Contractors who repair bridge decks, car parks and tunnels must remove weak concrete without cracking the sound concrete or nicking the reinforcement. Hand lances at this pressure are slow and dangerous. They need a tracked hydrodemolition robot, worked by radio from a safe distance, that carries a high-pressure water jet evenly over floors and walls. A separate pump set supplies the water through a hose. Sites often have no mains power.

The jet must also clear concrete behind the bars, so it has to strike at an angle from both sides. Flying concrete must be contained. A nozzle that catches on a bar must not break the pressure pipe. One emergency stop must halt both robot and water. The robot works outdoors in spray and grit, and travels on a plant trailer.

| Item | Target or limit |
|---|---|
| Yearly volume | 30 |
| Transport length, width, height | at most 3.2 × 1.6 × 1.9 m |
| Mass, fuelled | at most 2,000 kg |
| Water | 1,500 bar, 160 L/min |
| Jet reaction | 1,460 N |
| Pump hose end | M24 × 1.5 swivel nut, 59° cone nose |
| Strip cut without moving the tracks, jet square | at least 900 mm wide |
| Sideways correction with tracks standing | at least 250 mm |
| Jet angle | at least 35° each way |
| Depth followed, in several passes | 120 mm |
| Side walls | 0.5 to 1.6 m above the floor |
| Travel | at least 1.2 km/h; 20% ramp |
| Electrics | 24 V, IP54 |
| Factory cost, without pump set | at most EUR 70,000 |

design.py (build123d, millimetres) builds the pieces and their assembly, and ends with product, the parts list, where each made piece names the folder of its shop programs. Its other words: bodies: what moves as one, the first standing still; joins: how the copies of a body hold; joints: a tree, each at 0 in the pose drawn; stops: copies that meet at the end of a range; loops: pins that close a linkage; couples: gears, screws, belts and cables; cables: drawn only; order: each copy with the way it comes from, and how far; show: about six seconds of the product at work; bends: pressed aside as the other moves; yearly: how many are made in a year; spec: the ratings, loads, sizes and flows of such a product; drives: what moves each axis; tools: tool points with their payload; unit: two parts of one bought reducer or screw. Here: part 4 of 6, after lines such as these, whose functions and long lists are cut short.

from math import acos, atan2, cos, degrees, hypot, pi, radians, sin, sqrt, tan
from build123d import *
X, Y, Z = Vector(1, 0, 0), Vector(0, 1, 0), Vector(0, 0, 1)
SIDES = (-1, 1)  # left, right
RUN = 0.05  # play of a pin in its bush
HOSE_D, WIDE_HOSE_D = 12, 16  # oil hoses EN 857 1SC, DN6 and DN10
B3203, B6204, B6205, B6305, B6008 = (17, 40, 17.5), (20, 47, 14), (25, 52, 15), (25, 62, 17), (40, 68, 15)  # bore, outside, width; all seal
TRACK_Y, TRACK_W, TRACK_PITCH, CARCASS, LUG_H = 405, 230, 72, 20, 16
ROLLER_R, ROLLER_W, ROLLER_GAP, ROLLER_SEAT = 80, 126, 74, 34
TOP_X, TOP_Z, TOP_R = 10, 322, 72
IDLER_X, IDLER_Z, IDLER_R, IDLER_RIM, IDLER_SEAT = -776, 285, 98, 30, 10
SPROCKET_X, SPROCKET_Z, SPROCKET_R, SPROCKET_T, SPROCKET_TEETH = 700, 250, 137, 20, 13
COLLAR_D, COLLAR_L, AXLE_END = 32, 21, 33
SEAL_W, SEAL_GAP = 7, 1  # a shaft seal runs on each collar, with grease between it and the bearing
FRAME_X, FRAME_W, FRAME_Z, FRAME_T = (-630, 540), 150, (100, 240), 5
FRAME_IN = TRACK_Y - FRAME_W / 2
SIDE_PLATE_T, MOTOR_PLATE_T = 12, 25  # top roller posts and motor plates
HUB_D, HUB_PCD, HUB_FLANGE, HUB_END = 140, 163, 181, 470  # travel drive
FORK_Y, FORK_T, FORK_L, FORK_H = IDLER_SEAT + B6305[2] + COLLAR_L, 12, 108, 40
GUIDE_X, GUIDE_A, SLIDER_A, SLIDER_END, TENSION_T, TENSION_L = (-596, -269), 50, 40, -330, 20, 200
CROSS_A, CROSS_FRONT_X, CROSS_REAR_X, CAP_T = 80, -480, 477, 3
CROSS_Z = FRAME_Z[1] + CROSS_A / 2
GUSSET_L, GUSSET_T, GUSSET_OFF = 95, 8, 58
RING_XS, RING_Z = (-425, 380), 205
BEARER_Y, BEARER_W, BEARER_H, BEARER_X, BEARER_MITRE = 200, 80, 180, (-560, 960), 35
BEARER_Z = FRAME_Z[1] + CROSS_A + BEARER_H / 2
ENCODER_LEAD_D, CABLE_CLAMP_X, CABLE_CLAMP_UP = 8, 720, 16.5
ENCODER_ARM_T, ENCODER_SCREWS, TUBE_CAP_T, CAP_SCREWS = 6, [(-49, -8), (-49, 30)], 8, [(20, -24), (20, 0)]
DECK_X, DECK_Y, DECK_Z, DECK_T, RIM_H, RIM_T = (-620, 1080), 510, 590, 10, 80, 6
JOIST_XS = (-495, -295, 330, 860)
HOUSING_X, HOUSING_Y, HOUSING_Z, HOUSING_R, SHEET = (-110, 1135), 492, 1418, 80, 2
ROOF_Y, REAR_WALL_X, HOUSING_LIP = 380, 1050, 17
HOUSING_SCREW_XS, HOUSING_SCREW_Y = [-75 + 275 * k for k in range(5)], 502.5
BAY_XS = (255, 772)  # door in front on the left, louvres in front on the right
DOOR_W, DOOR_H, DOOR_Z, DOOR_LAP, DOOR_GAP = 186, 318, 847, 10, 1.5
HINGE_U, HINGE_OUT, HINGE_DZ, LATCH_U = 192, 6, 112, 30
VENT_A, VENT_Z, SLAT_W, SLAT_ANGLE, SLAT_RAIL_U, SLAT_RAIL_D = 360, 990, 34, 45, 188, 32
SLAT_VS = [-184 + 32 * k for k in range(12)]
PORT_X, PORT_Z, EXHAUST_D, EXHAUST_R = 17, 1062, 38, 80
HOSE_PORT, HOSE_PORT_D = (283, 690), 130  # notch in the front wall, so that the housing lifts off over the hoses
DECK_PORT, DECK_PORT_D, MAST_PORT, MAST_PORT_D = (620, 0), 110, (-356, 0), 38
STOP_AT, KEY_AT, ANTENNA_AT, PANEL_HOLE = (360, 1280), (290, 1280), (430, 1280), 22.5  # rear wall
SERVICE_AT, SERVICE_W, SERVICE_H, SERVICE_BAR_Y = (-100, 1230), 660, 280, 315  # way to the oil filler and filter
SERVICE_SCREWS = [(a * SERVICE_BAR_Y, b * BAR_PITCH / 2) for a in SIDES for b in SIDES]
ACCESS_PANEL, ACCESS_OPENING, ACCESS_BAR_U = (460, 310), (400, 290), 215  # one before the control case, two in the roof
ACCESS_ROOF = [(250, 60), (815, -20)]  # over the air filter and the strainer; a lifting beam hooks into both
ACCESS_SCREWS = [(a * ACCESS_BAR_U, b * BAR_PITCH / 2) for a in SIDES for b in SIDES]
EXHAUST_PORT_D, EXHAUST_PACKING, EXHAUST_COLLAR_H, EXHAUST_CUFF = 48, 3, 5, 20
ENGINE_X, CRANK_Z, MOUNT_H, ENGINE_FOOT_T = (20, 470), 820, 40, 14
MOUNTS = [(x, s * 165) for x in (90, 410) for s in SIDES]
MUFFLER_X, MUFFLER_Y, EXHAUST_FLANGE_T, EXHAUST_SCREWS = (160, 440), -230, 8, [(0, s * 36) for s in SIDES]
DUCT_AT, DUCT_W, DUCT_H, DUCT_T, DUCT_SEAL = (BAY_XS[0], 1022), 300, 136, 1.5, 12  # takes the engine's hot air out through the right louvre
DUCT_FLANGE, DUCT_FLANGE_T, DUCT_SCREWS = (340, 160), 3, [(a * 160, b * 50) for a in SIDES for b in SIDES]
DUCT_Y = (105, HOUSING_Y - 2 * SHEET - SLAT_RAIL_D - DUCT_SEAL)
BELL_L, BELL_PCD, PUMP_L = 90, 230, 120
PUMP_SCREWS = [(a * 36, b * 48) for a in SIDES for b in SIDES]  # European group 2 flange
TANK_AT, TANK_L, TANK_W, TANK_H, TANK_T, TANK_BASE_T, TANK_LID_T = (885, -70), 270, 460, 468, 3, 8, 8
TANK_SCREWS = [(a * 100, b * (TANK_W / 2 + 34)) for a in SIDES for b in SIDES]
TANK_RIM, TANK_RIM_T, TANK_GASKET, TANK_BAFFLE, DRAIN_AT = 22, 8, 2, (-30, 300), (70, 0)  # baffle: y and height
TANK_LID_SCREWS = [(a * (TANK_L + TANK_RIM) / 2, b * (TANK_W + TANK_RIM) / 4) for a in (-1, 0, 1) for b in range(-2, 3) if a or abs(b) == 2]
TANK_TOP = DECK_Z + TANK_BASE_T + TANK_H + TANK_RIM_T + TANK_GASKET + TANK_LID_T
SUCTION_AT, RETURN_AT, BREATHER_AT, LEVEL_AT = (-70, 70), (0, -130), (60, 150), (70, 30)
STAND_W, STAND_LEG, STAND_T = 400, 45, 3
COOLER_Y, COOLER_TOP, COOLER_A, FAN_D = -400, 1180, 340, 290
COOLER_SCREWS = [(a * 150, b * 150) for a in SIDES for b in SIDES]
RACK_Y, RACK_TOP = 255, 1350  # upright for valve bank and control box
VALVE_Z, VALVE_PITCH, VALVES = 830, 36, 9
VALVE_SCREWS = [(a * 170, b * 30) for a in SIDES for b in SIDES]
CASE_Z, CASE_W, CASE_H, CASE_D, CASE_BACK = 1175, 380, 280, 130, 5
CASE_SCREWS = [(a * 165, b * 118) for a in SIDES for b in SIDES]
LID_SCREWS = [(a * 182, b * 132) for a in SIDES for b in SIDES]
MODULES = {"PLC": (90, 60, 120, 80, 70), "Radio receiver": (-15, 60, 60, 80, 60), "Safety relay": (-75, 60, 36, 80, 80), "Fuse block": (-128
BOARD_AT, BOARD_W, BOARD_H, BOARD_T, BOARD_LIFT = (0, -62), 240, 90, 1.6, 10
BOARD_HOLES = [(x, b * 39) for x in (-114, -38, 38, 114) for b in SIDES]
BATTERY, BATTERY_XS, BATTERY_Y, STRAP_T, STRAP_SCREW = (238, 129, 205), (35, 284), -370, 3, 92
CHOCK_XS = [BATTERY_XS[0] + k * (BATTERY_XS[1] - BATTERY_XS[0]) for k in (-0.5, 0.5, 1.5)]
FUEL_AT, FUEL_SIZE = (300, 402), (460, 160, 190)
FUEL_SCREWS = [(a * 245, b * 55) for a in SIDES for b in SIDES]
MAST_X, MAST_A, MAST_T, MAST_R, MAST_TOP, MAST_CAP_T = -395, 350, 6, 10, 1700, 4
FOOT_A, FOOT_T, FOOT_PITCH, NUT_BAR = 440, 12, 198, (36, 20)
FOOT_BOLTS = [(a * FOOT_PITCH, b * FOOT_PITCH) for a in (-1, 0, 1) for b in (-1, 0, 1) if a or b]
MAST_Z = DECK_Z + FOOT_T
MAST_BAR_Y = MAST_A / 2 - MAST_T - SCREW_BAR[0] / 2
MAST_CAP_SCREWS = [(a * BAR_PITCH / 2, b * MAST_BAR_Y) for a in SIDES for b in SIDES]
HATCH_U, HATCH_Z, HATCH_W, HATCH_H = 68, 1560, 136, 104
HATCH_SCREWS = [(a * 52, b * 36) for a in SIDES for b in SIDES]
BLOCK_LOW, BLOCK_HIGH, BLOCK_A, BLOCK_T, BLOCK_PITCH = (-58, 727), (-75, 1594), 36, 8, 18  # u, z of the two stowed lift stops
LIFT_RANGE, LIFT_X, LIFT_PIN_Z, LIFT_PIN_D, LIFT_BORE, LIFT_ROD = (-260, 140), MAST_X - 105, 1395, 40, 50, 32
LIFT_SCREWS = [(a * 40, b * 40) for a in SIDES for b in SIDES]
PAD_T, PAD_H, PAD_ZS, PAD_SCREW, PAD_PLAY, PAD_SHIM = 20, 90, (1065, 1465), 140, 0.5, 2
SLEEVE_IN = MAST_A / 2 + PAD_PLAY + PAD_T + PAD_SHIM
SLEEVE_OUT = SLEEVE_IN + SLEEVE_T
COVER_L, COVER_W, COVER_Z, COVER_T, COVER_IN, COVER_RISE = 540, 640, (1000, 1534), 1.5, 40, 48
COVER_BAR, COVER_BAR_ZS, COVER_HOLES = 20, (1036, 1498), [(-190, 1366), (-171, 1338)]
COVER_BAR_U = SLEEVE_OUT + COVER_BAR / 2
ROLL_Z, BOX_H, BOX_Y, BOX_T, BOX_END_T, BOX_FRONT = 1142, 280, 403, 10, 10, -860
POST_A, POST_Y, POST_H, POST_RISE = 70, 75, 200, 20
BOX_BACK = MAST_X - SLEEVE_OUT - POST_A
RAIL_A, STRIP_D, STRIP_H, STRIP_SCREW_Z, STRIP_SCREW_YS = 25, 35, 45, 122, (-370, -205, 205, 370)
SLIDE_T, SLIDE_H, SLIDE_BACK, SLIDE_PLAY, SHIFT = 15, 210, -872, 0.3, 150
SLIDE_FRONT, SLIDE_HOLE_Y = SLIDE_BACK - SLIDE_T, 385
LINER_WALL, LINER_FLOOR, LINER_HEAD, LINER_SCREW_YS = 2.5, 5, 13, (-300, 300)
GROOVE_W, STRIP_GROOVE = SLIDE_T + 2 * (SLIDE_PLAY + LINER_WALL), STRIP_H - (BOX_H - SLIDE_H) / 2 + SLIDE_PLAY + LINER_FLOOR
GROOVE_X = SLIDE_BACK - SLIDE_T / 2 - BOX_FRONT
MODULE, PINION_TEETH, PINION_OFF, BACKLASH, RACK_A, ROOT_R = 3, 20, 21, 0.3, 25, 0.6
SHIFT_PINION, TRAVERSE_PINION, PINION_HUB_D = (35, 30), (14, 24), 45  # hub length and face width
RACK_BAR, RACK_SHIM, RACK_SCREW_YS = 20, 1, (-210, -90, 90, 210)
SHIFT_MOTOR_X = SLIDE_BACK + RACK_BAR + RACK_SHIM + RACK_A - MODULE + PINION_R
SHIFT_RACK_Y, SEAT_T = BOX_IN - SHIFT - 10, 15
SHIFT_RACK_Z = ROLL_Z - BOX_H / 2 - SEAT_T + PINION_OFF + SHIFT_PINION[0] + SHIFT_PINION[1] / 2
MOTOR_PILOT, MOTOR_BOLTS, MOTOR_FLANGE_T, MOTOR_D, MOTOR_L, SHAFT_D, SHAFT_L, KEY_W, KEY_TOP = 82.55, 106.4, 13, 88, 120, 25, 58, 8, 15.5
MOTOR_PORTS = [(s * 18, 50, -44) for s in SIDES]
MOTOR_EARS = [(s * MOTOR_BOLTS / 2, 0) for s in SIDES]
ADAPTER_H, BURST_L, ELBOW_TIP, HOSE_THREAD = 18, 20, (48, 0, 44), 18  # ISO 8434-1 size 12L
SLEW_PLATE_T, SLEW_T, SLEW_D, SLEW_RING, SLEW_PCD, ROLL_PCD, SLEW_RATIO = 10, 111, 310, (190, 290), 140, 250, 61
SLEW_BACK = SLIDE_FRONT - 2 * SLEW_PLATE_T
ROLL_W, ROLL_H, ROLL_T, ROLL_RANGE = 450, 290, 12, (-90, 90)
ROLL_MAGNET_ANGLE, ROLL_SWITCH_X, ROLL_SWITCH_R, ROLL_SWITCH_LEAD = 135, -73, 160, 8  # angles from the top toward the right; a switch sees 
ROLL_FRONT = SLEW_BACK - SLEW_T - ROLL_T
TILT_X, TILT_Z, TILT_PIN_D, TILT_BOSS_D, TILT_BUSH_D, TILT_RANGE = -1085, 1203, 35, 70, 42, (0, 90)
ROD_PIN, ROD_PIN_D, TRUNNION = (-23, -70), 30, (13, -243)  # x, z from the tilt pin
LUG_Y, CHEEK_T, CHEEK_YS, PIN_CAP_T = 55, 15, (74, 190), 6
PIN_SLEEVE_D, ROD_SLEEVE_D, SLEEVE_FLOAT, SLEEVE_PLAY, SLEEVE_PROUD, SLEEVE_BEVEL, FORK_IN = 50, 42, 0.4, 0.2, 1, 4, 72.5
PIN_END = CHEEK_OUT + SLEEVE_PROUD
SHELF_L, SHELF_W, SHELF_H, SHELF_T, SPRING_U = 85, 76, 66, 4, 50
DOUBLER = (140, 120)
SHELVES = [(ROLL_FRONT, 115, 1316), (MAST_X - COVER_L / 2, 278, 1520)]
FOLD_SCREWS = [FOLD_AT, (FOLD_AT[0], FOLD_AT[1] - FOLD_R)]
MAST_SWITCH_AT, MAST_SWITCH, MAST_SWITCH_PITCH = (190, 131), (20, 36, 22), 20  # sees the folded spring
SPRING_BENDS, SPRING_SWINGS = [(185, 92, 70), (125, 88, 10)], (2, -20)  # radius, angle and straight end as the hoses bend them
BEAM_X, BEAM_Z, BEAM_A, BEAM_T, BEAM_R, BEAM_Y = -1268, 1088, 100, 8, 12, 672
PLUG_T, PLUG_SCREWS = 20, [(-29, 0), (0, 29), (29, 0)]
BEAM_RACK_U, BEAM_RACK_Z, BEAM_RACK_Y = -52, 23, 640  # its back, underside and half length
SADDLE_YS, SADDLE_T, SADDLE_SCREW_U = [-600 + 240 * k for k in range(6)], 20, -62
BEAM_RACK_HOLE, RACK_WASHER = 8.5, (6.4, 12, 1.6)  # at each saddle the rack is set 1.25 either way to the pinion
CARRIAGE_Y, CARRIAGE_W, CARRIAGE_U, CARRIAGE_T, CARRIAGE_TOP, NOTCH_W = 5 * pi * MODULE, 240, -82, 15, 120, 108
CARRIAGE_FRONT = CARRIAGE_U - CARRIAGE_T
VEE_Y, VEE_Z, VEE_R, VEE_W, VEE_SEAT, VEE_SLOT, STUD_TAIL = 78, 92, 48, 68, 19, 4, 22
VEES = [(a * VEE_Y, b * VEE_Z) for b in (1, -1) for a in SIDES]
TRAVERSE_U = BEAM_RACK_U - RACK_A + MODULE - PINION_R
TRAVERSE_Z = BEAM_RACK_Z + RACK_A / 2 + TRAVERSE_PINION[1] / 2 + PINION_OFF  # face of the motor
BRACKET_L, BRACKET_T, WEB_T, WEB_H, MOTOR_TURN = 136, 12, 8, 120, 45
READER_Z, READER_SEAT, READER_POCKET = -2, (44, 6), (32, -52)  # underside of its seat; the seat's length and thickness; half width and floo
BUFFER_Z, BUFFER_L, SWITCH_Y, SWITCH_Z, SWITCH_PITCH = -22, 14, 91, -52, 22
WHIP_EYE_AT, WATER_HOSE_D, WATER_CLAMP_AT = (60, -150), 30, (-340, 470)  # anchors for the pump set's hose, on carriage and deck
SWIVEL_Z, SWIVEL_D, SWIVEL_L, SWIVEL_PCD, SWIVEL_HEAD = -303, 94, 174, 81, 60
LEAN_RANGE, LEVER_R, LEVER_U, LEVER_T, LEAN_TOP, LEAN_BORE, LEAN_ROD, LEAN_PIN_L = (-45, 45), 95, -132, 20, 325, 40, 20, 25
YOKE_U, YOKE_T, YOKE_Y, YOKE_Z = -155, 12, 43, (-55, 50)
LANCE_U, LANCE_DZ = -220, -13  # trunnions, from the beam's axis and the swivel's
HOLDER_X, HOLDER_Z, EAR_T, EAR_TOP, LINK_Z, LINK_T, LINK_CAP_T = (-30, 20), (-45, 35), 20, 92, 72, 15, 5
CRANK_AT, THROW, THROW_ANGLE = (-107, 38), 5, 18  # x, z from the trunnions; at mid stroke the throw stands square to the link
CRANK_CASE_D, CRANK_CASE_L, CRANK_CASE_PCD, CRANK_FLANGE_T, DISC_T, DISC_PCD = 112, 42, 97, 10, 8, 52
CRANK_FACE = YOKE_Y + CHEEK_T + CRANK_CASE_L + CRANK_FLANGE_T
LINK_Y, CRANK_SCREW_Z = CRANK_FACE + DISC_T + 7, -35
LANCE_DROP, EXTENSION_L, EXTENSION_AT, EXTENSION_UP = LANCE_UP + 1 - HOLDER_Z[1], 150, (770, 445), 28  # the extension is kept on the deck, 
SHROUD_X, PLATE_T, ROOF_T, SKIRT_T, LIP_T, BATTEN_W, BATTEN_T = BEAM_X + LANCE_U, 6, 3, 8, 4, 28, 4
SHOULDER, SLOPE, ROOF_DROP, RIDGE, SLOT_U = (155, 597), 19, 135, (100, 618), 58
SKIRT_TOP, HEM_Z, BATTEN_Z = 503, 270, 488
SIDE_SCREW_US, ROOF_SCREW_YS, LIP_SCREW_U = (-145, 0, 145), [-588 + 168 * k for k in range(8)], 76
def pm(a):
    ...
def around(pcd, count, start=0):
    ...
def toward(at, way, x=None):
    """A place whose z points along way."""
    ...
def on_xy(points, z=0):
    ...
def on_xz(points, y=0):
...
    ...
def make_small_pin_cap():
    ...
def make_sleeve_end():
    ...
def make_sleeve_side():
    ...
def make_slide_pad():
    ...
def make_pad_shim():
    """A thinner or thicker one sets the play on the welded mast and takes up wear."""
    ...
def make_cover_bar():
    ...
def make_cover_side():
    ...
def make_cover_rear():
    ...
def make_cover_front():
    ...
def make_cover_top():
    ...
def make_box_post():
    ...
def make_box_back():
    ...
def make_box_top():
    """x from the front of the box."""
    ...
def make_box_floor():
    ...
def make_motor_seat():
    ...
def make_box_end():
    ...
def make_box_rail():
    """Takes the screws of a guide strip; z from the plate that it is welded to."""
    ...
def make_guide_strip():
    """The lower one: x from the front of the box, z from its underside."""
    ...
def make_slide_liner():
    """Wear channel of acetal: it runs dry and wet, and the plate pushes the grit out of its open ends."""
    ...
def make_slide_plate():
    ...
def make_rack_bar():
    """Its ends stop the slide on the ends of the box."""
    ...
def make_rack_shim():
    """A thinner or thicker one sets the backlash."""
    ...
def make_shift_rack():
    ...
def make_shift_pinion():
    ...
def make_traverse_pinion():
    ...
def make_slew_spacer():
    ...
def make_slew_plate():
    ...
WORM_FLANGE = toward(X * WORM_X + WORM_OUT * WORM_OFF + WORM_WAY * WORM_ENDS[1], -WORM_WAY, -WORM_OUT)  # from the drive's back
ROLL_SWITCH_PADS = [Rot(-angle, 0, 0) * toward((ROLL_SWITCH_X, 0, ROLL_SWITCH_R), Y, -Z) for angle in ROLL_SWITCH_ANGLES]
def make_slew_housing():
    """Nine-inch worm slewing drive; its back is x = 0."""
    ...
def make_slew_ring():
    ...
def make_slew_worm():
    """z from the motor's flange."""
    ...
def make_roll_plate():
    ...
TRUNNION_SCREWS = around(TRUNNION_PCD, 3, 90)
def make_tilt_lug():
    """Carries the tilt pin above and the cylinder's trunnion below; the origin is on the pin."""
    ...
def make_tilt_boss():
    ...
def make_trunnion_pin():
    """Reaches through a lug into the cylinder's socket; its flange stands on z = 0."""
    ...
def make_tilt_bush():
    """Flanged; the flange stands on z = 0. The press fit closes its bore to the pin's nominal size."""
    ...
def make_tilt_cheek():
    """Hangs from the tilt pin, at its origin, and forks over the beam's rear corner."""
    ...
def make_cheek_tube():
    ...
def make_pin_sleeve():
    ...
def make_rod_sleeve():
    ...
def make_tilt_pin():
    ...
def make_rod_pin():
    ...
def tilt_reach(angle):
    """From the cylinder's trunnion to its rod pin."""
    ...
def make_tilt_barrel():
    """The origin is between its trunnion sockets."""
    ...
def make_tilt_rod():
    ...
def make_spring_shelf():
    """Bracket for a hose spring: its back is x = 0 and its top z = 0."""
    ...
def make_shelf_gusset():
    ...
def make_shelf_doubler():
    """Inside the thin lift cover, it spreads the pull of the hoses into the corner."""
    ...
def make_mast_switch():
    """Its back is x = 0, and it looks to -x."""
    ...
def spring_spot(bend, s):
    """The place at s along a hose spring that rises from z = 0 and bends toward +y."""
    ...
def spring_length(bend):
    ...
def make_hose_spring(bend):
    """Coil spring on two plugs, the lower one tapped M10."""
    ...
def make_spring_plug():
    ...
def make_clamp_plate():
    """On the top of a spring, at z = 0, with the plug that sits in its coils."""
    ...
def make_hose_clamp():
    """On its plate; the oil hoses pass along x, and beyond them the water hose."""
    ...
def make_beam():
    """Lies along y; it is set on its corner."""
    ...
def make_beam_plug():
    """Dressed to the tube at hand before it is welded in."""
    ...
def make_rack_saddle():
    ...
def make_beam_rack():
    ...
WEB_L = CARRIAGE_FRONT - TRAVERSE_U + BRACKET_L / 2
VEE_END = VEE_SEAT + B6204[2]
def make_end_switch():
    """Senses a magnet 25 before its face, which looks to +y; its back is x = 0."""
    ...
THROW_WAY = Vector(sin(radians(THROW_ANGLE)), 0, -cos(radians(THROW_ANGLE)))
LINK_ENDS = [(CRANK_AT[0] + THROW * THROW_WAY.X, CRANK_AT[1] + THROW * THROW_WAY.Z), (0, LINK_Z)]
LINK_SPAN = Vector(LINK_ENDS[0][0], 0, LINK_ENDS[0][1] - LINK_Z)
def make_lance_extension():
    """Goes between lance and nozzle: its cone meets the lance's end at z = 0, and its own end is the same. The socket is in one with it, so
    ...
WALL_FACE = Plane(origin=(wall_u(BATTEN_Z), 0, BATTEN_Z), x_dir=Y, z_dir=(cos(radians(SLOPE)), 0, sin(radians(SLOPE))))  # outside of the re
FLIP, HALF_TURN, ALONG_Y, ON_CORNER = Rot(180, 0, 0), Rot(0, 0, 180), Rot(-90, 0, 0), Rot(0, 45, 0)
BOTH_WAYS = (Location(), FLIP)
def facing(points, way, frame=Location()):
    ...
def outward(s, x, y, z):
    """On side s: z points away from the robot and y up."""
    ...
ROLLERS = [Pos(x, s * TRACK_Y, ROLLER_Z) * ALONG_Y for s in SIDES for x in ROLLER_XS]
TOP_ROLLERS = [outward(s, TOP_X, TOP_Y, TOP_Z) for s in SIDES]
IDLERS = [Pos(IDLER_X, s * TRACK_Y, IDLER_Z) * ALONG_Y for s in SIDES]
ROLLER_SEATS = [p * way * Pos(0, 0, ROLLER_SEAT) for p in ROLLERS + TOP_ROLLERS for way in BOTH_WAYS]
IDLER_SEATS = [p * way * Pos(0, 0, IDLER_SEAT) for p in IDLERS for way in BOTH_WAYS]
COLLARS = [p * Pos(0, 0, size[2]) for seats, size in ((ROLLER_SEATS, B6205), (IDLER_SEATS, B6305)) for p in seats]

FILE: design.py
NUT_GAPS = [FRAME_T] * 2 * len(ROLLERS) + [3, SIDE_PLATE_T] * 2 + [FORK_T] * 4
DRIVES = [toward((SPROCKET_X, s * FRAME_IN, SPROCKET_Z), s * Y, X) for s in SIDES]
ENCODER_ARM = Pos(SPROCKET_X, -TRACK_Y - FRAME_W / 2, SPROCKET_Z)
UNDER_DECK = DECK_Z - DECK_T
CABLE_CLAMP = outward(1, CABLE_CLAMP_X, RIM_T - DECK_Y, UNDER_DECK - RIM_H + 17)  # inside the left rim
VENTS = [outward(s, x, HOUSING_Y - SHEET - SLAT_RAIL_D / 2, VENT_Z) for s, x in zip(SIDES, BAY_XS[::-1])]
DOORS = [outward(s, x, HOUSING_Y, DOOR_Z) for s, x in zip(SIDES, BAY_XS)]
LEAVES = [*DOORS, *[door * HALF_TURN for door in DOORS]]
HINGES = [leaf * Pos(HINGE_U, s * HINGE_DZ, HINGE_OUT) for leaf in LEAVES for s in SIDES]
LATCHES = [door * Pos(LATCH_U, 0, SHEET) for door in DOORS]
REAR_FITTINGS = facing(on_yz([STOP_AT, KEY_AT, ANTENNA_AT], REAR_WALL_X + SHEET), X)
SERVICE = Pos(REAR_WALL_X + SHEET, *SERVICE_AT)
ACCESS = [outward(1, BAY_XS[1], HOUSING_Y, CASE_Z), *[Pos(x, y, HOUSING_Z) for x, y in ACCESS_ROOF]]
EXHAUST_PORT, DUCT = outward(-1, PORT_X, HOUSING_Y, PORT_Z), Pos(DUCT_AT[0], DUCT_Y[0], DUCT_AT[1])
BATTERY_FUSE = Pos(BATTERY_XS[1], BATTERY_Y, DECK_Z) * Pos(BATTERY_POSTS[1])
BELL = toward((ENGINE_X[1], 0, CRANK_Z), X, Y)
TANK, TANK_LID = Pos(*TANK_AT, DECK_Z), Pos(*TANK_AT, TANK_TOP)
COOLER, VALVE, CASE = Pos(BAY_XS[1], COOLER_Y, VENT_Z), Pos(BAY_XS[1], RACK_Y, VALVE_Z), Pos(BAY_XS[1], RACK_Y, CASE_Z)
BOARD = CASE * toward((BOARD_AT[0], CASE_BACK + BOARD_LIFT, BOARD_AT[1]), Y, -X)
MAST = Pos(MAST_X, 0, 0)
MAST_TURNS = [MAST, MAST * HALF_TURN]
HATCHES = [turned * outward(-1, HATCH_U, MAST_A / 2, HATCH_Z) for turned in MAST_TURNS]
LIFT_STOPS = [MAST * outward(-1, u, MAST_A / 2, z) for u, z in (BLOCK_LOW, BLOCK_HIGH)]
SLEEVE_FACES = [MAST * Rot(0, 0, a) for a in (0, 180, 90, 270)]  # rear, front, right, left
LIFT_PIN = toward((MAST_X, 0, LIFT_PIN_Z), X)
BOX = Pos(BOX_FRONT, 0, ROLL_Z)
BOX_EDGES = [BOX * way * Pos(0, 0, -BOX_H / 2) for way in BOTH_WAYS]  # lower, upper
GROOVES = [edge * Pos(GROOVE_X, 0, STRIP_H - STRIP_GROOVE) for edge in BOX_EDGES]
ROLL_PLATE = Pos(ROLL_FRONT, 0, ROLL_Z)
SLEW, TILT, BEAM = Pos(SLEW_BACK, 0, ROLL_Z), Pos(TILT_X, 0, TILT_Z), Pos(BEAM_X, 0, BEAM_Z)
ROLL_SWITCHES, MAST_SENSOR = [SLEW * pad for pad in ROLL_SWITCH_PADS], ROLL_PLATE * Pos(0, *MAST_SWITCH_AT)
TILT_RAM = TILT * toward((TRUNNION[0], 0, TRUNNION[1]), tilt_reach(0), Y.cross(tilt_reach(0)))
TILT_PINS = [TILT * ALONG_Y, TILT * Pos(ROD_PIN[0], 0, ROD_PIN[1]) * ALONG_Y]
TRUNNIONS = [TILT * outward(s, TRUNNION[0], LUG_Y + CHEEK_T, TRUNNION[1]) for s in SIDES]
SPRINGS = [Pos(x - SPRING_U, y, z) * Rot(0, 0, swing) for (x, y, z), swing in zip(SHELVES, SPRING_SWINGS)]
HOSE_CLAMPS = [foot * spring_spot(bend, spring_length(bend)) for foot, bend in zip(SPRINGS, SPRING_BENDS)]
CARRIAGE = BEAM * Pos(0, CARRIAGE_Y, 0)
VEE_AXES = [CARRIAGE * toward((0, y, z), X) for y, z in VEES]
SWIVEL = CARRIAGE * toward((CARRIAGE_U, 0, SWIVEL_Z), X, Y)
LEAN_RAM = CARRIAGE * toward((LEVER_U - LEAN_PIN_L / 2, -LEVER_R, SWIVEL_Z + LEAN_TOP), -Z, Y)
LANCE = CARRIAGE * Pos(LANCE_U, 0, SWIVEL_Z + LANCE_DZ)
CRANK_CASE = LANCE * toward((CRANK_AT[0], YOKE_Y + CHEEK_T, CRANK_AT[1]), Y, X)
CRANK = LANCE * toward((CRANK_AT[0], CRANK_FACE, CRANK_AT[1]), Y, THROW_WAY)
LINK_SEATS = facing(on_xz(LINK_ENDS, LINK_Y), Y, LANCE)
LINK = LANCE * toward((0, LINK_Y + B3203[2] - LINK_T / 2, LINK_Z), Y, LINK_SPAN)
EXTENSION = Pos(*EXTENSION_AT, DECK_Z)
MOTOR_SEAT, BRACKET = Pos(SHIFT_MOTOR_X, 0, ROLL_Z - BOX_H / 2 - SEAT_T), CARRIAGE * Pos(TRAVERSE_U, 0, TRAVERSE_Z)
MOTORS = [MOTOR_SEAT, SLEW * WORM_FLANGE, BRACKET * Rot(0, 0, MOTOR_TURN) * toward((0, 0, 0), -Z, -X),
          LANCE * toward((CRANK_AT[0], YOKE_Y, CRANK_AT[1]), Y, -Z)]  # side shift, roll, traverse, oscillation
SHAFTS = [MOTOR_SEAT * Rot(0, 0, -90), MOTORS[1], BRACKET * toward((0, 0, 0), -Z, -X), CRANK * HALF_TURN * Pos(0, 0, YOKE_Y - CRANK_FACE)]
PINIONS = [SHAFTS[0] * Pos(0, 0, PINION_OFF), SHAFTS[2] * Pos(0, 0, PINION_OFF + sum(TRAVERSE_PINION)) * FLIP]
ELBOW_WAYS = [(-Z, -Z)] * 3 + [(-4 * X - Z, -4 * X - 3 * Z)]
ADAPTERS = [m * toward(port, Y, way) for m, ways in zip(MOTORS, ELBOW_WAYS) for port, way in zip(MOTOR_PORTS, ways)]
ELBOWS = [*ADAPTERS[:4], *[p * Pos(0, 0, BURST_L) for p in ADAPTERS[4:6]], *ADAPTERS[6:]]
READER, GUARD = CARRIAGE * Pos(TRAVERSE_U, 0, READER_Z), CARRIAGE * Pos(CARRIAGE_FRONT - WEB_L, 0, TRAVERSE_Z)
SHROUD = Pos(SHROUD_X, 0, 0)
SHROUD_HALVES = [SHROUD, SHROUD * HALF_TURN]  # rear, front
WALL_ROWS = [half * WALL_FACE.location for half in SHROUD_HALVES]
LIP_ROWS = [half * Pos(LIP_SCREW_U, 0, RIDGE[1]) * Rot(0, 0, 90) for half in SHROUD_HALVES]
SIDE_ROWS = [outward(s, SHROUD_X, BEAM_Y + PLATE_T, BATTEN_Z) for s in SIDES]


def each(places, piece):
    return [place * piece for place in places]


if __name__ == "__main__":
    wheel_inner, wheel_outer = make_bearing(B6205)
    idler_inner, idler_outer = make_bearing(B6305)
    vee_inner, vee_outer = make_bearing(B6204)
    swivel_inner, swivel_outer = make_bearing(B6008)
    link_inner, link_outer = make_double_row_bearing(B3203)
    vee_seats = [axis * way * Pos(0, 0, VEE_SEAT) for axis in VEE_AXES for way in BOTH_WAYS]
    big_seats = [SWIVEL, SWIVEL * Pos(0, 0, SWIVEL_L - B6008[2]), CRANK_CASE * Pos(0, 0, CRANK_CASE_L - 2 - B6008[2])]
    pin_ends = [pin * way * Pos(0, 0, half) for pin, half in ((LIFT_PIN, SLEEVE_OUT), (TILT_PINS[0], PIN_END), (TILT_PINS[1], PIN_END)) for way in BOTH_WAYS]
    access_bars = [p * Pos(u, 0, -SHEET) for p in ACCESS for u in pm(ACCESS_BAR_U)]
    stud_ends = [axis * Pos(0, 0, VEE_END) for axis in VEE_AXES]
    link_ends = [seat * Pos(0, 0, B3203[2]) for seat in LINK_SEATS]
    assembly = Compound(children=[
        *each([Pos(0, s * TRACK_Y, 0) for s in SIDES], make_track()),  # Track
        *each([Pos(0, s * TRACK_Y, 0) for s in SIDES], make_track_frame()),  # Track frame
        *each(ROLLERS, make_lower_roller()),  # Lower roller
        *each(TOP_ROLLERS, make_top_roller()),  # Top roller
        *each(IDLERS, make_idler()),  # Idler
        *each(ROLLERS + TOP_ROLLERS, make_roller_axle()),  # Roller axle
        *each(IDLERS, make_idler_axle()),  # Idler axle
        *each(ROLLER_SEATS, wheel_inner),  # Wheel bearing inner
        *each(ROLLER_SEATS, wheel_outer),  # Wheel bearing outer
        *each(IDLER_SEATS, idler_inner),  # Idler bearing inner
        *each(IDLER_SEATS, idler_outer),  # Idler bearing outer
        *each([p * Pos(0, 0, B6205[2] + SEAL_GAP) for p in ROLLER_SEATS], make_shaft_seal(B6205)),  # Roller seal
        *each([p * Pos(0, 0, B6305[2] + SEAL_GAP) for p in IDLER_SEATS], make_shaft_seal(B6305)),  # Idler seal
        *each(COLLARS, make_axle_collar()),  # Axle collar
        *each([p * Pos(0, 0, COLLAR_L + gap) for p, gap in zip(COLLARS, NUT_GAPS)], make_flange_nut()),  # Axle nut
        *each([p * Pos(0, 0, ROLLER_SEAT + B6205[2] + COLLAR_L) for p in TOP_ROLLERS], make_ring(17, 30, 3)),  # Axle washer
        *each([Pos(TOP_X, s * (FRAME_IN - SIDE_PLATE_T / 2), TOP_Z) for s in SIDES], make_roller_post()),  # Roller post
        *each([Pos(SPROCKET_X, s * (FRAME_IN - MOTOR_PLATE_T / 2), SPROCKET_Z) for s in SIDES], make_motor_plate()),  # Motor plate
        *each(DRIVES, make_travel_motor()),  # Travel motor
        *each(DRIVES, make_travel_hub()),  # Travel hub
        *each([p * Pos(0, 0, DRIVE_SEAT) for p in DRIVES], make_sprocket()),  # Sprocket
        *each([q for p in DRIVES for q in facing(on_xy(around(HUB_PCD, 6), -MOTOR_PLATE_T), -Z, p)], make_socket_screw(10, 40)),  # Travel motor screw
        *each([q for p in DRIVES for q in facing(on_xy(around(HUB_PCD, 6), DRIVE_SEAT + SPROCKET_T), Z, p)], make_socket_screw(10, 35)),  # Sprocket screw
        *each([Pos(IDLER_X, s * TRACK_Y + k * (FORK_Y + FORK_T / 2), IDLER_Z) for s in SIDES for k in SIDES], make_fork_arm()),  # Fork arm
        *each([Pos(IDLER_X + FORK_L, s * TRACK_Y, IDLER_Z) for s in SIDES], make_fork_bridge()),  # Fork bridge
        *each([Pos(IDLER_X + FORK_L + FORK_T, s * TRACK_Y, IDLER_Z) for s in SIDES], make_fork_slider()),  # Fork slider
        *each([Pos(GUIDE_X[0], s * TRACK_Y, IDLER_Z) for s in SIDES], make_fork_guide()),  # Fork guide
        *each([Pos(GUIDE_X[0] + 10, s * TRACK_Y, FRAME_Z[1]) for s in SIDES], make_guide_packer()),  # Guide packer
        *each([Pos(GUIDE_X[1], s * TRACK_Y, IDLER_Z) for s in SIDES], make_tension_plate()),  # Tension plate
        *each(facing([(SLIDER_END + TENSION_L, s * TRACK_Y, IDLER_Z) for s in SIDES], X), make_hex_bolt(20, TENSION_L)),  # Tension screw
        *each(facing([(GUIDE_X[1] + TENSION_T, s * TRACK_Y, IDLER_Z) for s in SIDES], X), make_nut(20, 18)),  # Tension nut
        Pos(CROSS_FRONT_X, 0, CROSS_Z) * make_front_cross_tube(),  # Front cross tube-1
        Pos(CROSS_REAR_X, 0, CROSS_Z) * make_rear_cross_tube(),  # Rear cross tube-1
        *each([Pos(CROSS_REAR_X, s * (TRACK_Y + FRAME_W / 2 - TUBE_CAP_T / 2), CROSS_Z) for s in SIDES], make_tube_cap()),  # Tube cap
        *each([Pos(CROSS_REAR_X - CROSS_A / 2, s * TRACK_Y + k * GUSSET_OFF, FRAME_Z[1]) for s in SIDES for k in SIDES], make_gusset()),  # Gusset
        *each([outward(s, x, TRACK_Y + FRAME_W / 2, RING_Z) for s in SIDES for x in RING_XS], make_lashing_ring()),  # Lashing ring
        *each([Pos(0, s * BEARER_Y, BEARER_Z) for s in SIDES], make_bearer()),  # Bearer
        *each([toward((BEARER_X[0], s * BEARER_Y, BEARER_Z), -X, -Y) for s in SIDES], make_bearer_front_cap()),  # Bearer front cap
        *each([toward((BEARER_X[1] - BEARER_CUT / 2, s * BEARER_Y, BEARER_Z), (BEARER_H, 0, -BEARER_CUT), Y) for s in SIDES], make_bearer_rear_cap()),  # Bearer rear cap
        ENCODER_ARM * make_encoder_arm(),  # Encoder arm-1
        *each(facing(on_xz(moved(CAP_SCREWS, CROSS_REAR_X - SPROCKET_X, CROSS_Z - SPROCKET_Z), -ENCODER_ARM_T), -Y, ENCODER_ARM), make_button_screw(8, 16)),  # Encoder arm screw
        ENCODER_ARM * Pos(0, -ENCODER_ARM_T, 0) * make_step_encoder(),  # Step encoder-1
        *each(facing(on_xz(ENCODER_SCREWS, -ENCODER_ARM_T - 8), -Y, ENCODER_ARM), make_socket_screw(6, 14)),  # Encoder screw
        DRIVES[0] * Pos(0, 0, HUB_END - FRAME_IN) * make_encoder_magnet(),  # Encoder magnet-1

        Pos(0, 0, DECK_Z) * make_deck_plate(),  # Deck plate-1
        *each([Pos(sum(DECK_X) / 2, s * (DECK_Y - RIM_T / 2), UNDER_DECK) * Rot(0, 0, 90) for s in SIDES], make_side_rim()),  # Side rim
        *each([Pos(x - s * RIM_T / 2, 0, UNDER_DECK) for s, x in zip(SIDES, DECK_X)], make_end_rim()),  # End rim
        CABLE_CLAMP * make_cable_clamp(),  # Cable clamp-1
        Pos(*WATER_CLAMP_AT, DECK_Z) * make_water_clamp(),  # Water clamp-1
        EXTENSION * make_extension_clamp(),  # Extension clamp-1
        EXTENSION * toward((EXTENSION_L / 2, 0, EXTENSION_UP), X) * make_lance_extension(),  # Lance extension-1
        *each([Pos(x, 0, UNDER_DECK - CROSS_A / 2) for x in JOIST_XS], make_joist()),  # Joist
        *each([Pos(MAST_X + k * FOOT_PITCH, 0, UNDER_DECK) for k in (-1, 0, 1)], make_nut_bar()),  # Nut bar
        make_left_side(),  # Left side-1
        make_right_side(),  # Right side-1
        Pos(HOUSING_X[0], 0, HOUSING_Z) * make_housing_roof(),  # Housing roof-1
        Pos(HOUSING_X[0], 0, 0) * make_front_wall(),  # Front wall-1
        Pos(REAR_WALL_X, 0, 0) * make_rear_wall(),  # Rear wall-1
        *each([SERVICE * toward((-SHEET, s * SERVICE_BAR_Y, 0), X, Y) for s in SIDES] + [MAST * Pos(0, s * MAST_BAR_Y, MAST_TOP - MAST_CAP_T) * Rot(0, 0, 90) for s in SIDES] + access_bars, make_screw_bar()),  # Screw bar
        SERVICE * make_service_panel(),  # Service panel-1
        *each(facing(on_yz(SERVICE_SCREWS, SHEET), X, SERVICE) + facing(on_xy(MAST_CAP_SCREWS, MAST_TOP), Z, MAST), make_button_screw(6, 12)),  # Panel screw
        *each(ACCESS, make_access_panel()),  # Access panel
        *each([p * Pos(u, v, SHEET) for p in ACCESS for u, v in ACCESS_SCREWS], make_button_screw(6, 12)),  # Access screw
        *each([p * Pos(s * SLAT_RAIL_U, 0, 0) for p in VENTS for s in SIDES], make_louvre_rail()),  # Louvre rail
        *each([p * Pos(0, v, 0) * Rot(-SLAT_ANGLE, 0, 0) for p in VENTS for v in SLAT_VS], make_louvre_slat()),  # Louvre slat
        VENTS[1] * Pos(0, 0, -SLAT_RAIL_D / 2) * make_louvre_baffle(),  # Louvre baffle-1
        *each(LEAVES[:2], make_latch_door()),  # Latch door
        *each(LEAVES[2:], make_plain_door()),  # Plain door
        *each(HINGES, make_hinge_base()),  # Hinge base
        *each(HINGES, make_hinge_flap()),  # Hinge flap
        *each(LATCHES, make_latch_housing()),  # Latch housing
        *each([p * Pos(0, 0, -SHEET) * FLIP for p in LATCHES], make_latch_nut()),  # Latch nut
        *each(LATCHES, make_latch_knob()),  # Latch knob
        *each(LATCHES, make_latch_tongue()),  # Latch tongue
        *each([p * Pos(0, 0, -17.1) * FLIP for p in LATCHES], make_button_screw(5, 8)),  # Tongue screw
        EXHAUST_PORT * make_exhaust_collar(),  # Exhaust collar-1

        EXHAUST_PORT * Pos(0, 0, -SHEET) * make_ring(EXHAUST_D, EXHAUST_D + 2 * EXHAUST_PACKING, SHEET + EXHAUST_COLLAR_H),  # Exhaust packing-1
        toward((HOUSING_X[0], *HOSE_PORT), X, Y) * make_edge_trim(),  # Edge trim-1
        Pos(*DECK_PORT, UNDER_DECK) * make_edge_grommet(DECK_PORT_D, DECK_T),  # Deck grommet-1
        Pos(*MAST_PORT, UNDER_DECK) * make_edge_grommet(MAST_PORT_D, DECK_T),  # Mast grommet-1
        REAR_FITTINGS[0] * make_panel_switch(True),  # Emergency stop-1
        REAR_FITTINGS[1] * make_panel_switch(False),  # Key switch-1
        REAR_FITTINGS[2] * make_antenna(),  # Antenna-1
        *each([p * Pos(0, 0, -SHEET) * FLIP for p in REAR_FITTINGS], make_latch_nut()),  # Switch nut
        *each([Pos(x, s * HOUSING_SCREW_Y, DECK_Z + SHEET) for s in SIDES for x in HOUSING_SCREW_XS], make_button_screw(6, 10)),  # Housing screw

        *each([Pos(x, y, DECK_Z) for x, y in MOUNTS], make_engine_mount()),  # Engine mount
        Pos(0, 0, ENGINE_Z) * make_engine(),  # Engine-1
        *each([Pos(x, y, ENGINE_Z + ENGINE_FOOT_T) for x, y in MOUNTS], make_hex_bolt(10, 25)),  # Engine bolt
        BELL * make_bell_housing(),  # Bell housing-1
        *each(facing(on_xy(around(BELL_PCD, 4, 45), 14), Z, BELL), make_socket_screw(10, 30)),  # Bell screw
        BELL * Pos(0, 0, BELL_L) * make_oil_pump(),  # Oil pump-1
        *each(facing(on_xy(PUMP_SCREWS, BELL_L + 16), Z, BELL), make_socket_screw(8, 30)),  # Pump screw
        Pos(PORT_X, MUFFLER_Y, PORT_Z) * make_exhaust_pipe(),  # Exhaust pipe-1
        Pos(MUFFLER_X[0], MUFFLER_Y, PORT_Z) * make_exhaust_flange(),  # Exhaust flange-1
        *each(facing(on_yz(moved(EXHAUST_SCREWS, MUFFLER_Y, PORT_Z), MUFFLER_X[0] - EXHAUST_FLANGE_T), -X), make_socket_screw(8, 20)),  # Exhaust screw
        toward((PORT_X, FLEX_Y[0], PORT_Z), -Y) * make_exhaust_hose(),  # Exhaust hose-1
        toward((PORT_X, FLEX_Y[1] + EXHAUST_CUFF, PORT_Z), -Y) * make_tailpipe(),  # Tailpipe-1
        DUCT * make_duct_flange(),  # Duct flange-1
        *each([DUCT * Pos(0, DUCT_FLANGE_T) * Rot(0, a, 0) for a in (0, 180)], make_duct_wall()),  # Duct wall
        DUCT * Pos(0, DUCT_Y[1] - DUCT_Y[0]) * make_duct_seal(),  # Duct seal-1
        *each(facing(on_xz(DUCT_SCREWS, DUCT_FLANGE_T), Y, DUCT), make_socket_screw(6, 12)),  # Duct screw
        TANK * make_tank_base(),  # Tank base-1
        *each([TANK * Pos(0, 0, TANK_BASE_T) * way for way in (Location(), HALF_TURN)], make_tank_wall()),  # Tank wall
        TANK * Pos(0, TANK_BAFFLE[0], TANK_BASE_T) * make_tank_baffle(),  # Tank baffle-1
        TANK * Pos(0, 0, TANK_BASE_T + TANK_H) * make_tank_rim(),  # Tank rim-1
        TANK * Pos(0, 0, TANK_BASE_T + TANK_H + TANK_RIM_T) * make_tank_gasket(),  # Tank gasket-1
        *each(facing(on_xy(TANK_LID_SCREWS), Z, TANK_LID), make_socket_screw(6, 20)),  # Tank lid screw
        TANK * Pos(DRAIN_AT) * FLIP * make_drain_plug(),  # Drain plug-1
        TANK_LID * Pos(0, 0, -TANK_LID_T) * make_tank_lid(),  # Tank lid-1
        *each(facing(on_xy(TANK_SCREWS, TANK_BASE_T), Z, TANK), make_socket_screw(10, 16)),  # Tank screw
        TANK_LID * Pos(SUCTION_AT) * make_tank_fitting("Suction strainer", 34, 450),  # Suction strainer-1
        TANK_LID * Pos(RETURN_AT) * make_tank_fitting("Return filter", 62, 260),  # Return filter-1
        TANK_LID * Pos(BREATHER_AT) * make_tank_fitting("Filler breather", 44, 90),  # Filler breather-1
        TANK_LID * Pos(LEVEL_AT) * make_tank_fitting("Level switch", 10, 200),  # Level switch-1
        *each([TANK_LID * Pos(u, v, 8) for at, hole in TANK_FITTINGS.values() for u, v in moved(fitting_screws(hole), *at)], make_socket_screw(6, 16)),  # Fitting screw
        Pos(BAY_XS[1], COOLER_Y, DECK_Z) * make_cooler_stand(),  # Cooler stand-1
        COOLER * make_oil_cooler(),  # Oil cooler-1
        *each(facing(on_xz(COOLER_SCREWS, STAND_T), Y, COOLER), make_socket_screw(8, 16)),  # Cooler screw
        Pos(BAY_XS[1], RACK_Y, DECK_Z) * HALF_TURN * make_control_stand(),  # Control stand-1
        VALVE * make_valve_bank(),  # Valve bank-1
        *each(facing(on_xz(VALVE_SCREWS, -STAND_T), -Y, VALVE), make_socket_screw(8, 16)),  # Valve screw
        CASE * make_control_case(),  # Control case-1
        *each(facing(on_xz(CASE_SCREWS, CASE_BACK), Y, CASE), make_socket_screw(6, 16)),  # Case screw
        *each(facing(on_xz(CASE_SCREWS, -STAND_T), -Y, CASE), make_lock_nut(6)),  # Case nut
        CASE * Pos(0, CASE_D, 0) * make_control_lid(),  # Control lid-1
        *each(facing(on_xz(LID_SCREWS, CASE_D + 2), Y, CASE), make_button_screw(5, 12)),  # Lid screw
        CASE * Pos(*on_xz([MODULES["PLC"][:2]], CASE_BACK)) * make_module("PLC"),  # PLC-1
        CASE * Pos(*on_xz([MODULES["Radio receiver"][:2]], CASE_BACK)) * make_module("Radio receiver"),  # Radio receiver-1
        CASE * Pos(*on_xz([MODULES["Safety relay"][:2]], CASE_BACK)) * make_module("Safety relay"),  # Safety relay-1
        CASE * Pos(*on_xz([MODULES["Fuse block"][:2]], CASE_BACK)) * make_module("Fuse block"),  # Fuse block-1
        *each(facing(on_xz([p for name in MODULES for p in module_screws(name)], CASE_BACK + 4), Y, CASE), make_socket_screw(4, 8)),  # Module screw
        BOARD * make_valve_board(),  # Valve board-1
        *each(facing(on_xy(BOARD_HOLES, BOARD_T), Z, BOARD), make_button_screw(3, 8)),  # Board screw
        *each([CASE * Pos(u, CASE_PORT_Y, -CASE_H / 2) for u in CASE_PORTS], make_edge_grommet(CASE_PORT_D, 1.5)),  # Case grommet
        *each([Pos(x, BATTERY_Y, DECK_Z) for x in BATTERY_XS], make_battery()),  # Battery
        BATTERY_FUSE * make_battery_fuse(),  # Battery fuse-1
        *each([Pos(x, BATTERY_Y, DECK_Z) * FLIP for x in CHOCK_XS], make_battery_chock()),  # Battery chock
        *each([Pos(x, BATTERY_Y, DECK_Z) for x in BATTERY_XS], make_battery_strap()),  # Battery strap
        *each([Pos(x, BATTERY_Y + s * STRAP_SCREW, DECK_Z + STRAP_T) for x in BATTERY_XS for s in SIDES], make_socket_screw(8, 12)),  # Strap screw
        Pos(*FUEL_AT, DECK_Z) * make_fuel_tank(),  # Fuel tank-1
        *each(facing(on_xy(moved(FUEL_SCREWS, *FUEL_AT), DECK_Z + 4), Z), make_socket_screw(8, 12)),  # Fuel tank screw

        MAST * Pos(0, 0, DECK_Z) * make_mast_foot(),  # Mast foot-1
        *each(MAST_TURNS, make_mast_wall()),  # Mast wall
        MAST * Pos(0, 0, MAST_TOP - MAST_CAP_T) * make_mast_cap(),  # Mast cap-1
        *each(facing(on_xy(FOOT_BOLTS, MAST_Z), Z, MAST), make_hex_bolt(16, 40)),  # Foot bolt
        *each(HATCHES, make_hatch()),  # Hatch
        *each([p * Pos(0, 0, -MAST_T) for p in HATCHES], make_hatch_frame()),  # Hatch frame
        *each([p * Pos(u, v) for p in HATCHES for u, v in HATCH_SCREWS], make_sunk_screw(6, 12)),  # Hatch screw
        *each(LIFT_STOPS, make_lift_stop()),  # Lift stop
        *each([p * Pos(s * BLOCK_PITCH / 2, 0, BLOCK_T) for p in LIFT_STOPS for s in SIDES], make_button_screw(6, 16)),  # Lift stop screw
        Pos(LIFT_X, 0, DECK_Z) * make_lift_barrel(),  # Lift barrel-1
        Pos(LIFT_X, 0, DECK_Z) * Rot(0, 0, 90) * make_lift_rod(),  # Lift rod-1
        *each(facing(on_xy(moved(LIFT_SCREWS, LIFT_X, 0), DECK_Z + 16), Z), make_socket_screw(8, 25)),  # Lift screw
        LIFT_PIN * make_lift_pin(),  # Lift pin-1
        *each(pin_ends[:4], make_large_pin_cap()),  # Large pin cap
        *each(pin_ends[4:], make_small_pin_cap()),  # Small pin cap
        *each([p * Pos(0, 0, PIN_CAP_T) for p in pin_ends], make_button_screw(8, 20)),  # Pin screw
        *each([p * Pos(SLEEVE_IN, 0, 0) for p in SLEEVE_FACES[:2]], make_sleeve_end()),  # Sleeve end
        *each([p * Pos(SLEEVE_IN, 0, 0) for p in SLEEVE_FACES[2:]], make_sleeve_side()),  # Sleeve side
        *each([p * Pos(SLEEVE_IN, 0, z) for p in SLEEVE_FACES for z in PAD_ZS], make_pad_shim()),  # Pad shim
        *each([p * Pos(SLEEVE_IN - PAD_SHIM, 0, z) for p in SLEEVE_FACES for z in PAD_ZS], make_slide_pad()),  # Slide pad
        *each([p * toward((SLEEVE_OUT, s * PAD_SCREW, z), X) for p in SLEEVE_FACES for z in PAD_ZS for s in SIDES], make_socket_screw(8, 30)),  # Pad screw
        *each([p * Pos(COVER_BAR_U, 0, z) for p in MAST_TURNS for z in COVER_BAR_ZS], make_cover_bar()),  # Cover bar
        *each([p * Pos(0, -COVER_W / 2, 0) for p in MAST_TURNS], make_cover_side()),  # Cover side
        MAST * Rot(0, 0, -90) * Pos(0, -COVER_L / 2, 0) * make_cover_front(),  # Cover front-1
        MAST * Rot(0, 0, 90) * Pos(0, -COVER_L / 2, 0) * make_cover_rear(),  # Cover rear-1
        MAST * Pos(0, 0, COVER_Z[1] + COVER_RISE) * make_cover_top(),  # Cover top-1
        *each([outward(s, MAST_X + k * COVER_BAR_U, COVER_W / 2, z) for s in SIDES for k in SIDES for z in COVER_BAR_ZS], make_button_screw(6, 12)),  # Cover screw

        *each([Pos(BOX_BACK + POST_A / 2, s * POST_Y, ROLL_Z + POST_RISE) for s in SIDES], make_box_post()),  # Box post
        Pos(BOX_BACK, 0, ROLL_Z) * make_box_back(),  # Box back-1
        BOX_EDGES[0] * make_box_floor(),  # Box floor-1
        MOTOR_SEAT * make_motor_seat(),  # Motor seat-1
        BOX_EDGES[1] * make_box_top(),  # Box top-1
        *each([BOX * Pos(0, s * (BOX_Y - BOX_END_T / 2), 0) for s in SIDES], make_box_end()),  # Box end
        *each([p * Pos(0, 0, BOX_T) for p in BOX_EDGES], make_box_rail()),  # Box rail
        *each(BOX_EDGES, make_guide_strip()),  # Guide strip
        *each(GROOVES, make_slide_liner()),  # Slide liner
        *each([p * Pos(0, y, LINER_FLOOR + 1.12 * 5 - LINER_HEAD / 2) for p in GROOVES for y in LINER_SCREW_YS], make_sunk_screw(5, 12)),  # Liner screw
        *each([p * toward((11 - STRIP_D, y, BOX_H / 2 - STRIP_SCREW_Z), -X) for p in BOX_EDGES for y in STRIP_SCREW_YS], make_socket_screw(10, 45)),  # Strip screw
        Pos(SLIDE_BACK, 0, ROLL_Z) * make_slide_plate(),  # Slide plate-1
        Pos(SLIDE_BACK, 0, SHIFT_RACK_Z) * make_rack_bar(),  # Rack bar-1
        Pos(SLIDE_BACK + RACK_BAR, 0, SHIFT_RACK_Z) * make_rack_shim(),  # Rack shim-1
        Pos(SLIDE_BACK + RACK_BAR + RACK_SHIM, 0, SHIFT_RACK_Z) * make_shift_rack(),  # Shift rack-1
        *each(facing([(SLIDE_FRONT, y, SHIFT_RACK_Z) for y in RACK_SCREW_YS], -X), make_socket_screw(8, 45)),  # Shift rack screw
        *each(MOTORS[:2], make_motor_case()),  # Oil motor
        *each(SHAFTS[:2], make_motor_shaft()),  # Oil motor shaft
        MOTORS[2] * make_traverse_motor(),  # Traverse motor-1
        SHAFTS[2] * make_motor_shaft(),  # Traverse motor shaft-1
        MOTORS[3] * make_motor_case(),  # Crank motor-1
        SHAFTS[3] * make_motor_shaft(),  # Crank motor shaft-1
        *each([q for m in MOTORS for q in facing(on_xy(MOTOR_EARS, -MOTOR_FLANGE_T), -Z, m)], make_socket_screw(12, 25)),  # Motor screw
        *each(ADAPTERS[:4] + ADAPTERS[6:], make_port_adapter()),  # Port adapter
        *each(ADAPTERS[4:6], make_port_adapter(BURST_L)),  # Burst valve
        *each(ELBOWS[:4], make_hose_elbow(HOSE_D)),  # Hose elbow
        *each(ELBOWS[4:], make_hose_elbow(WIDE_HOSE_D)),  # Wide elbow
        PINIONS[0] * make_shift_pinion(),  # Shift pinion-1
        PINIONS[1] * make_traverse_pinion(),  # Traverse pinion-1
        *each([p * toward(((RUN - SHAFT_D) / 2 - 10, 0, hub / 2), -X) for p, (hub, _) in zip(PINIONS, (SHIFT_PINION, TRAVERSE_PINION))], make_set_screw(6, 10)),  # Pinion screw

        Pos(SLIDE_FRONT, 0, ROLL_Z) * make_slew_spacer(),  # Slew spacer-1
        Pos(SLIDE_FRONT - SLEW_PLATE_T, 0, ROLL_Z) * make_slew_plate(),  # Slew plate-1
        SLEW * make_slew_housing(),  # Slew housing-1
        SLEW * make_slew_ring(),  # Slew ring-1
        SLEW * WORM_FLANGE * make_slew_worm(),  # Slew worm-1
        *each(facing(on_yz(moved(around(SLEW_PCD, 6), 0, ROLL_Z), SLIDE_BACK), X), make_socket_screw(12, 55)),  # Slew screw
        *each(ROLL_SWITCHES, make_end_switch()),  # Roll switch
        *each([q for p in ROLL_SWITCHES for q in facing([(-10, y, 0) for y in pm(SWITCH_PITCH / 2)], -X, p)], make_socket_screw(4, 20)),  # Roll switch screw
        ROLL_PLATE * make_roll_plate(),  # Roll plate-1
        ROLL_PLATE * Rot(-ROLL_MAGNET_ANGLE, 0, 0) * toward((ROLL_T, 0, ROLL_SWITCH_R + 5), X) * make_magnet(),  # Roll magnet-1
        MAST_SENSOR * make_mast_switch(),  # Mast switch-1
        *each(facing([(5 - MAST_SWITCH[0], y, 0) for y in pm(MAST_SWITCH_PITCH / 2)], -X, MAST_SENSOR), make_socket_screw(4, 25)),  # Mast switch screw
        *each(facing(on_yz(FOLD_SCREWS, -SHELF_T), -X, ROLL_PLATE), make_socket_screw(8, 16)),  # Fold screw
        *each(facing(on_yz(moved(around(ROLL_PCD, 6, 30), 0, ROLL_Z), ROLL_FRONT), -X), make_socket_screw(12, 30)),  # Roll screw
        *each([TILT * Pos(0, s * (LUG_Y + CHEEK_T / 2), 0) for s in SIDES], make_tilt_lug()),  # Tilt lug
        TILT_PINS[0] * make_tilt_boss(),  # Tilt boss-1
        TILT * Pos(0, 0, TILT_BOSS_D / 2) * make_grease_nipple(),  # Grease nipple-1
        *each([TILT * outward(s, 0, LUG_Y + CHEEK_T, 0) for s in SIDES], make_tilt_bush()),  # Tilt bush
        *each([TILT * Pos(0, s * (y + CHEEK_T / 2), 0) for s in SIDES for y in CHEEK_YS], make_tilt_cheek()),  # Tilt cheek
        *each([TILT * outward(s, 0, CHEEK_YS[0] + CHEEK_T, 0) for s in SIDES], make_cheek_tube()),  # Cheek tube
        *each([TILT * outward(s, 0, FORK_IN, 0) for s in SIDES], make_pin_sleeve()),  # Pin sleeve
        *each([TILT * outward(s, ROD_PIN[0], y - SLEEVE_PROUD, ROD_PIN[1]) for s in SIDES for y in CHEEK_YS], make_rod_sleeve()),  # Rod sleeve
        TILT_PINS[0] * make_tilt_pin(),  # Tilt pin-1
        TILT_PINS[1] * make_rod_pin(),  # Rod pin-1
        TILT_RAM * make_tilt_barrel(),  # Tilt barrel-1
        TILT_RAM * make_tilt_rod(),  # Tilt rod-1
        *each(TRUNNIONS, make_trunnion_pin()),  # Trunnion pin
        *each([q for p in TRUNNIONS for q in facing(on_xy(TRUNNION_SCREWS, PIN_CAP_T), Z, p)], make_socket_screw(6, 16)),  # Trunnion screw
        *each([Pos(at) for at in SHELVES], make_spring_shelf()),  # Spring shelf
        *each([Pos(at) * Pos(0, s * (SHELF_W / 2 - SHELF_T), 0) for at in SHELVES for s in SIDES], make_shelf_gusset()),  # Shelf gusset
        Pos(SHELVES[1][0] + COVER_T, COVER_W / 2 - COVER_T - DOUBLER[0] / 2, COVER_Z[1] - 6 - DOUBLER[1] / 2) * make_shelf_doubler(),  # Shelf doubler-1
        *each(SPRINGS, make_spring_plug()),  # Spring plug
        *each([p * Pos(0, 0, -SHELF_T) * FLIP for p in SPRINGS], make_socket_screw(10, 20)),  # Spring screw
        SPRINGS[0] * make_hose_spring(SPRING_BENDS[0]),  # Front hose spring-1
        SPRINGS[1] * make_hose_spring(SPRING_BENDS[1]),  # Rear hose spring-1
        *each(HOSE_CLAMPS, make_clamp_plate()),  # Clamp plate
        *each(HOSE_CLAMPS, make_hose_clamp()),  # Hose clamp

        BEAM * ON_CORNER * make_beam(),  # Beam-1
        *each([BEAM * Pos(0, s * (BEAM_Y - PLUG_T / 2), 0) for s in SIDES], make_beam_plug()),  # Beam plug
        *each([BEAM * Pos(0, y, 0) for y in SADDLE_YS], make_rack_saddle()),  # Rack saddle
        BEAM * Pos(BEAM_RACK_U, 0, BEAM_RACK_Z + RACK_A / 2) * HALF_TURN * make_beam_rack(),  # Beam rack-1
        *each([BEAM * Pos(SADDLE_SCREW_U, y, BEAM_RACK_Z + RACK_A) for y in SADDLE_YS], make_ring(*RACK_WASHER)),  # Beam rack washer
        *each([BEAM * Pos(SADDLE_SCREW_U, y, BEAM_RACK_Z + RACK_A + RACK_WASHER[2]) for y in SADDLE_YS], make_button_screw(6, 35)),  # Beam rack screw
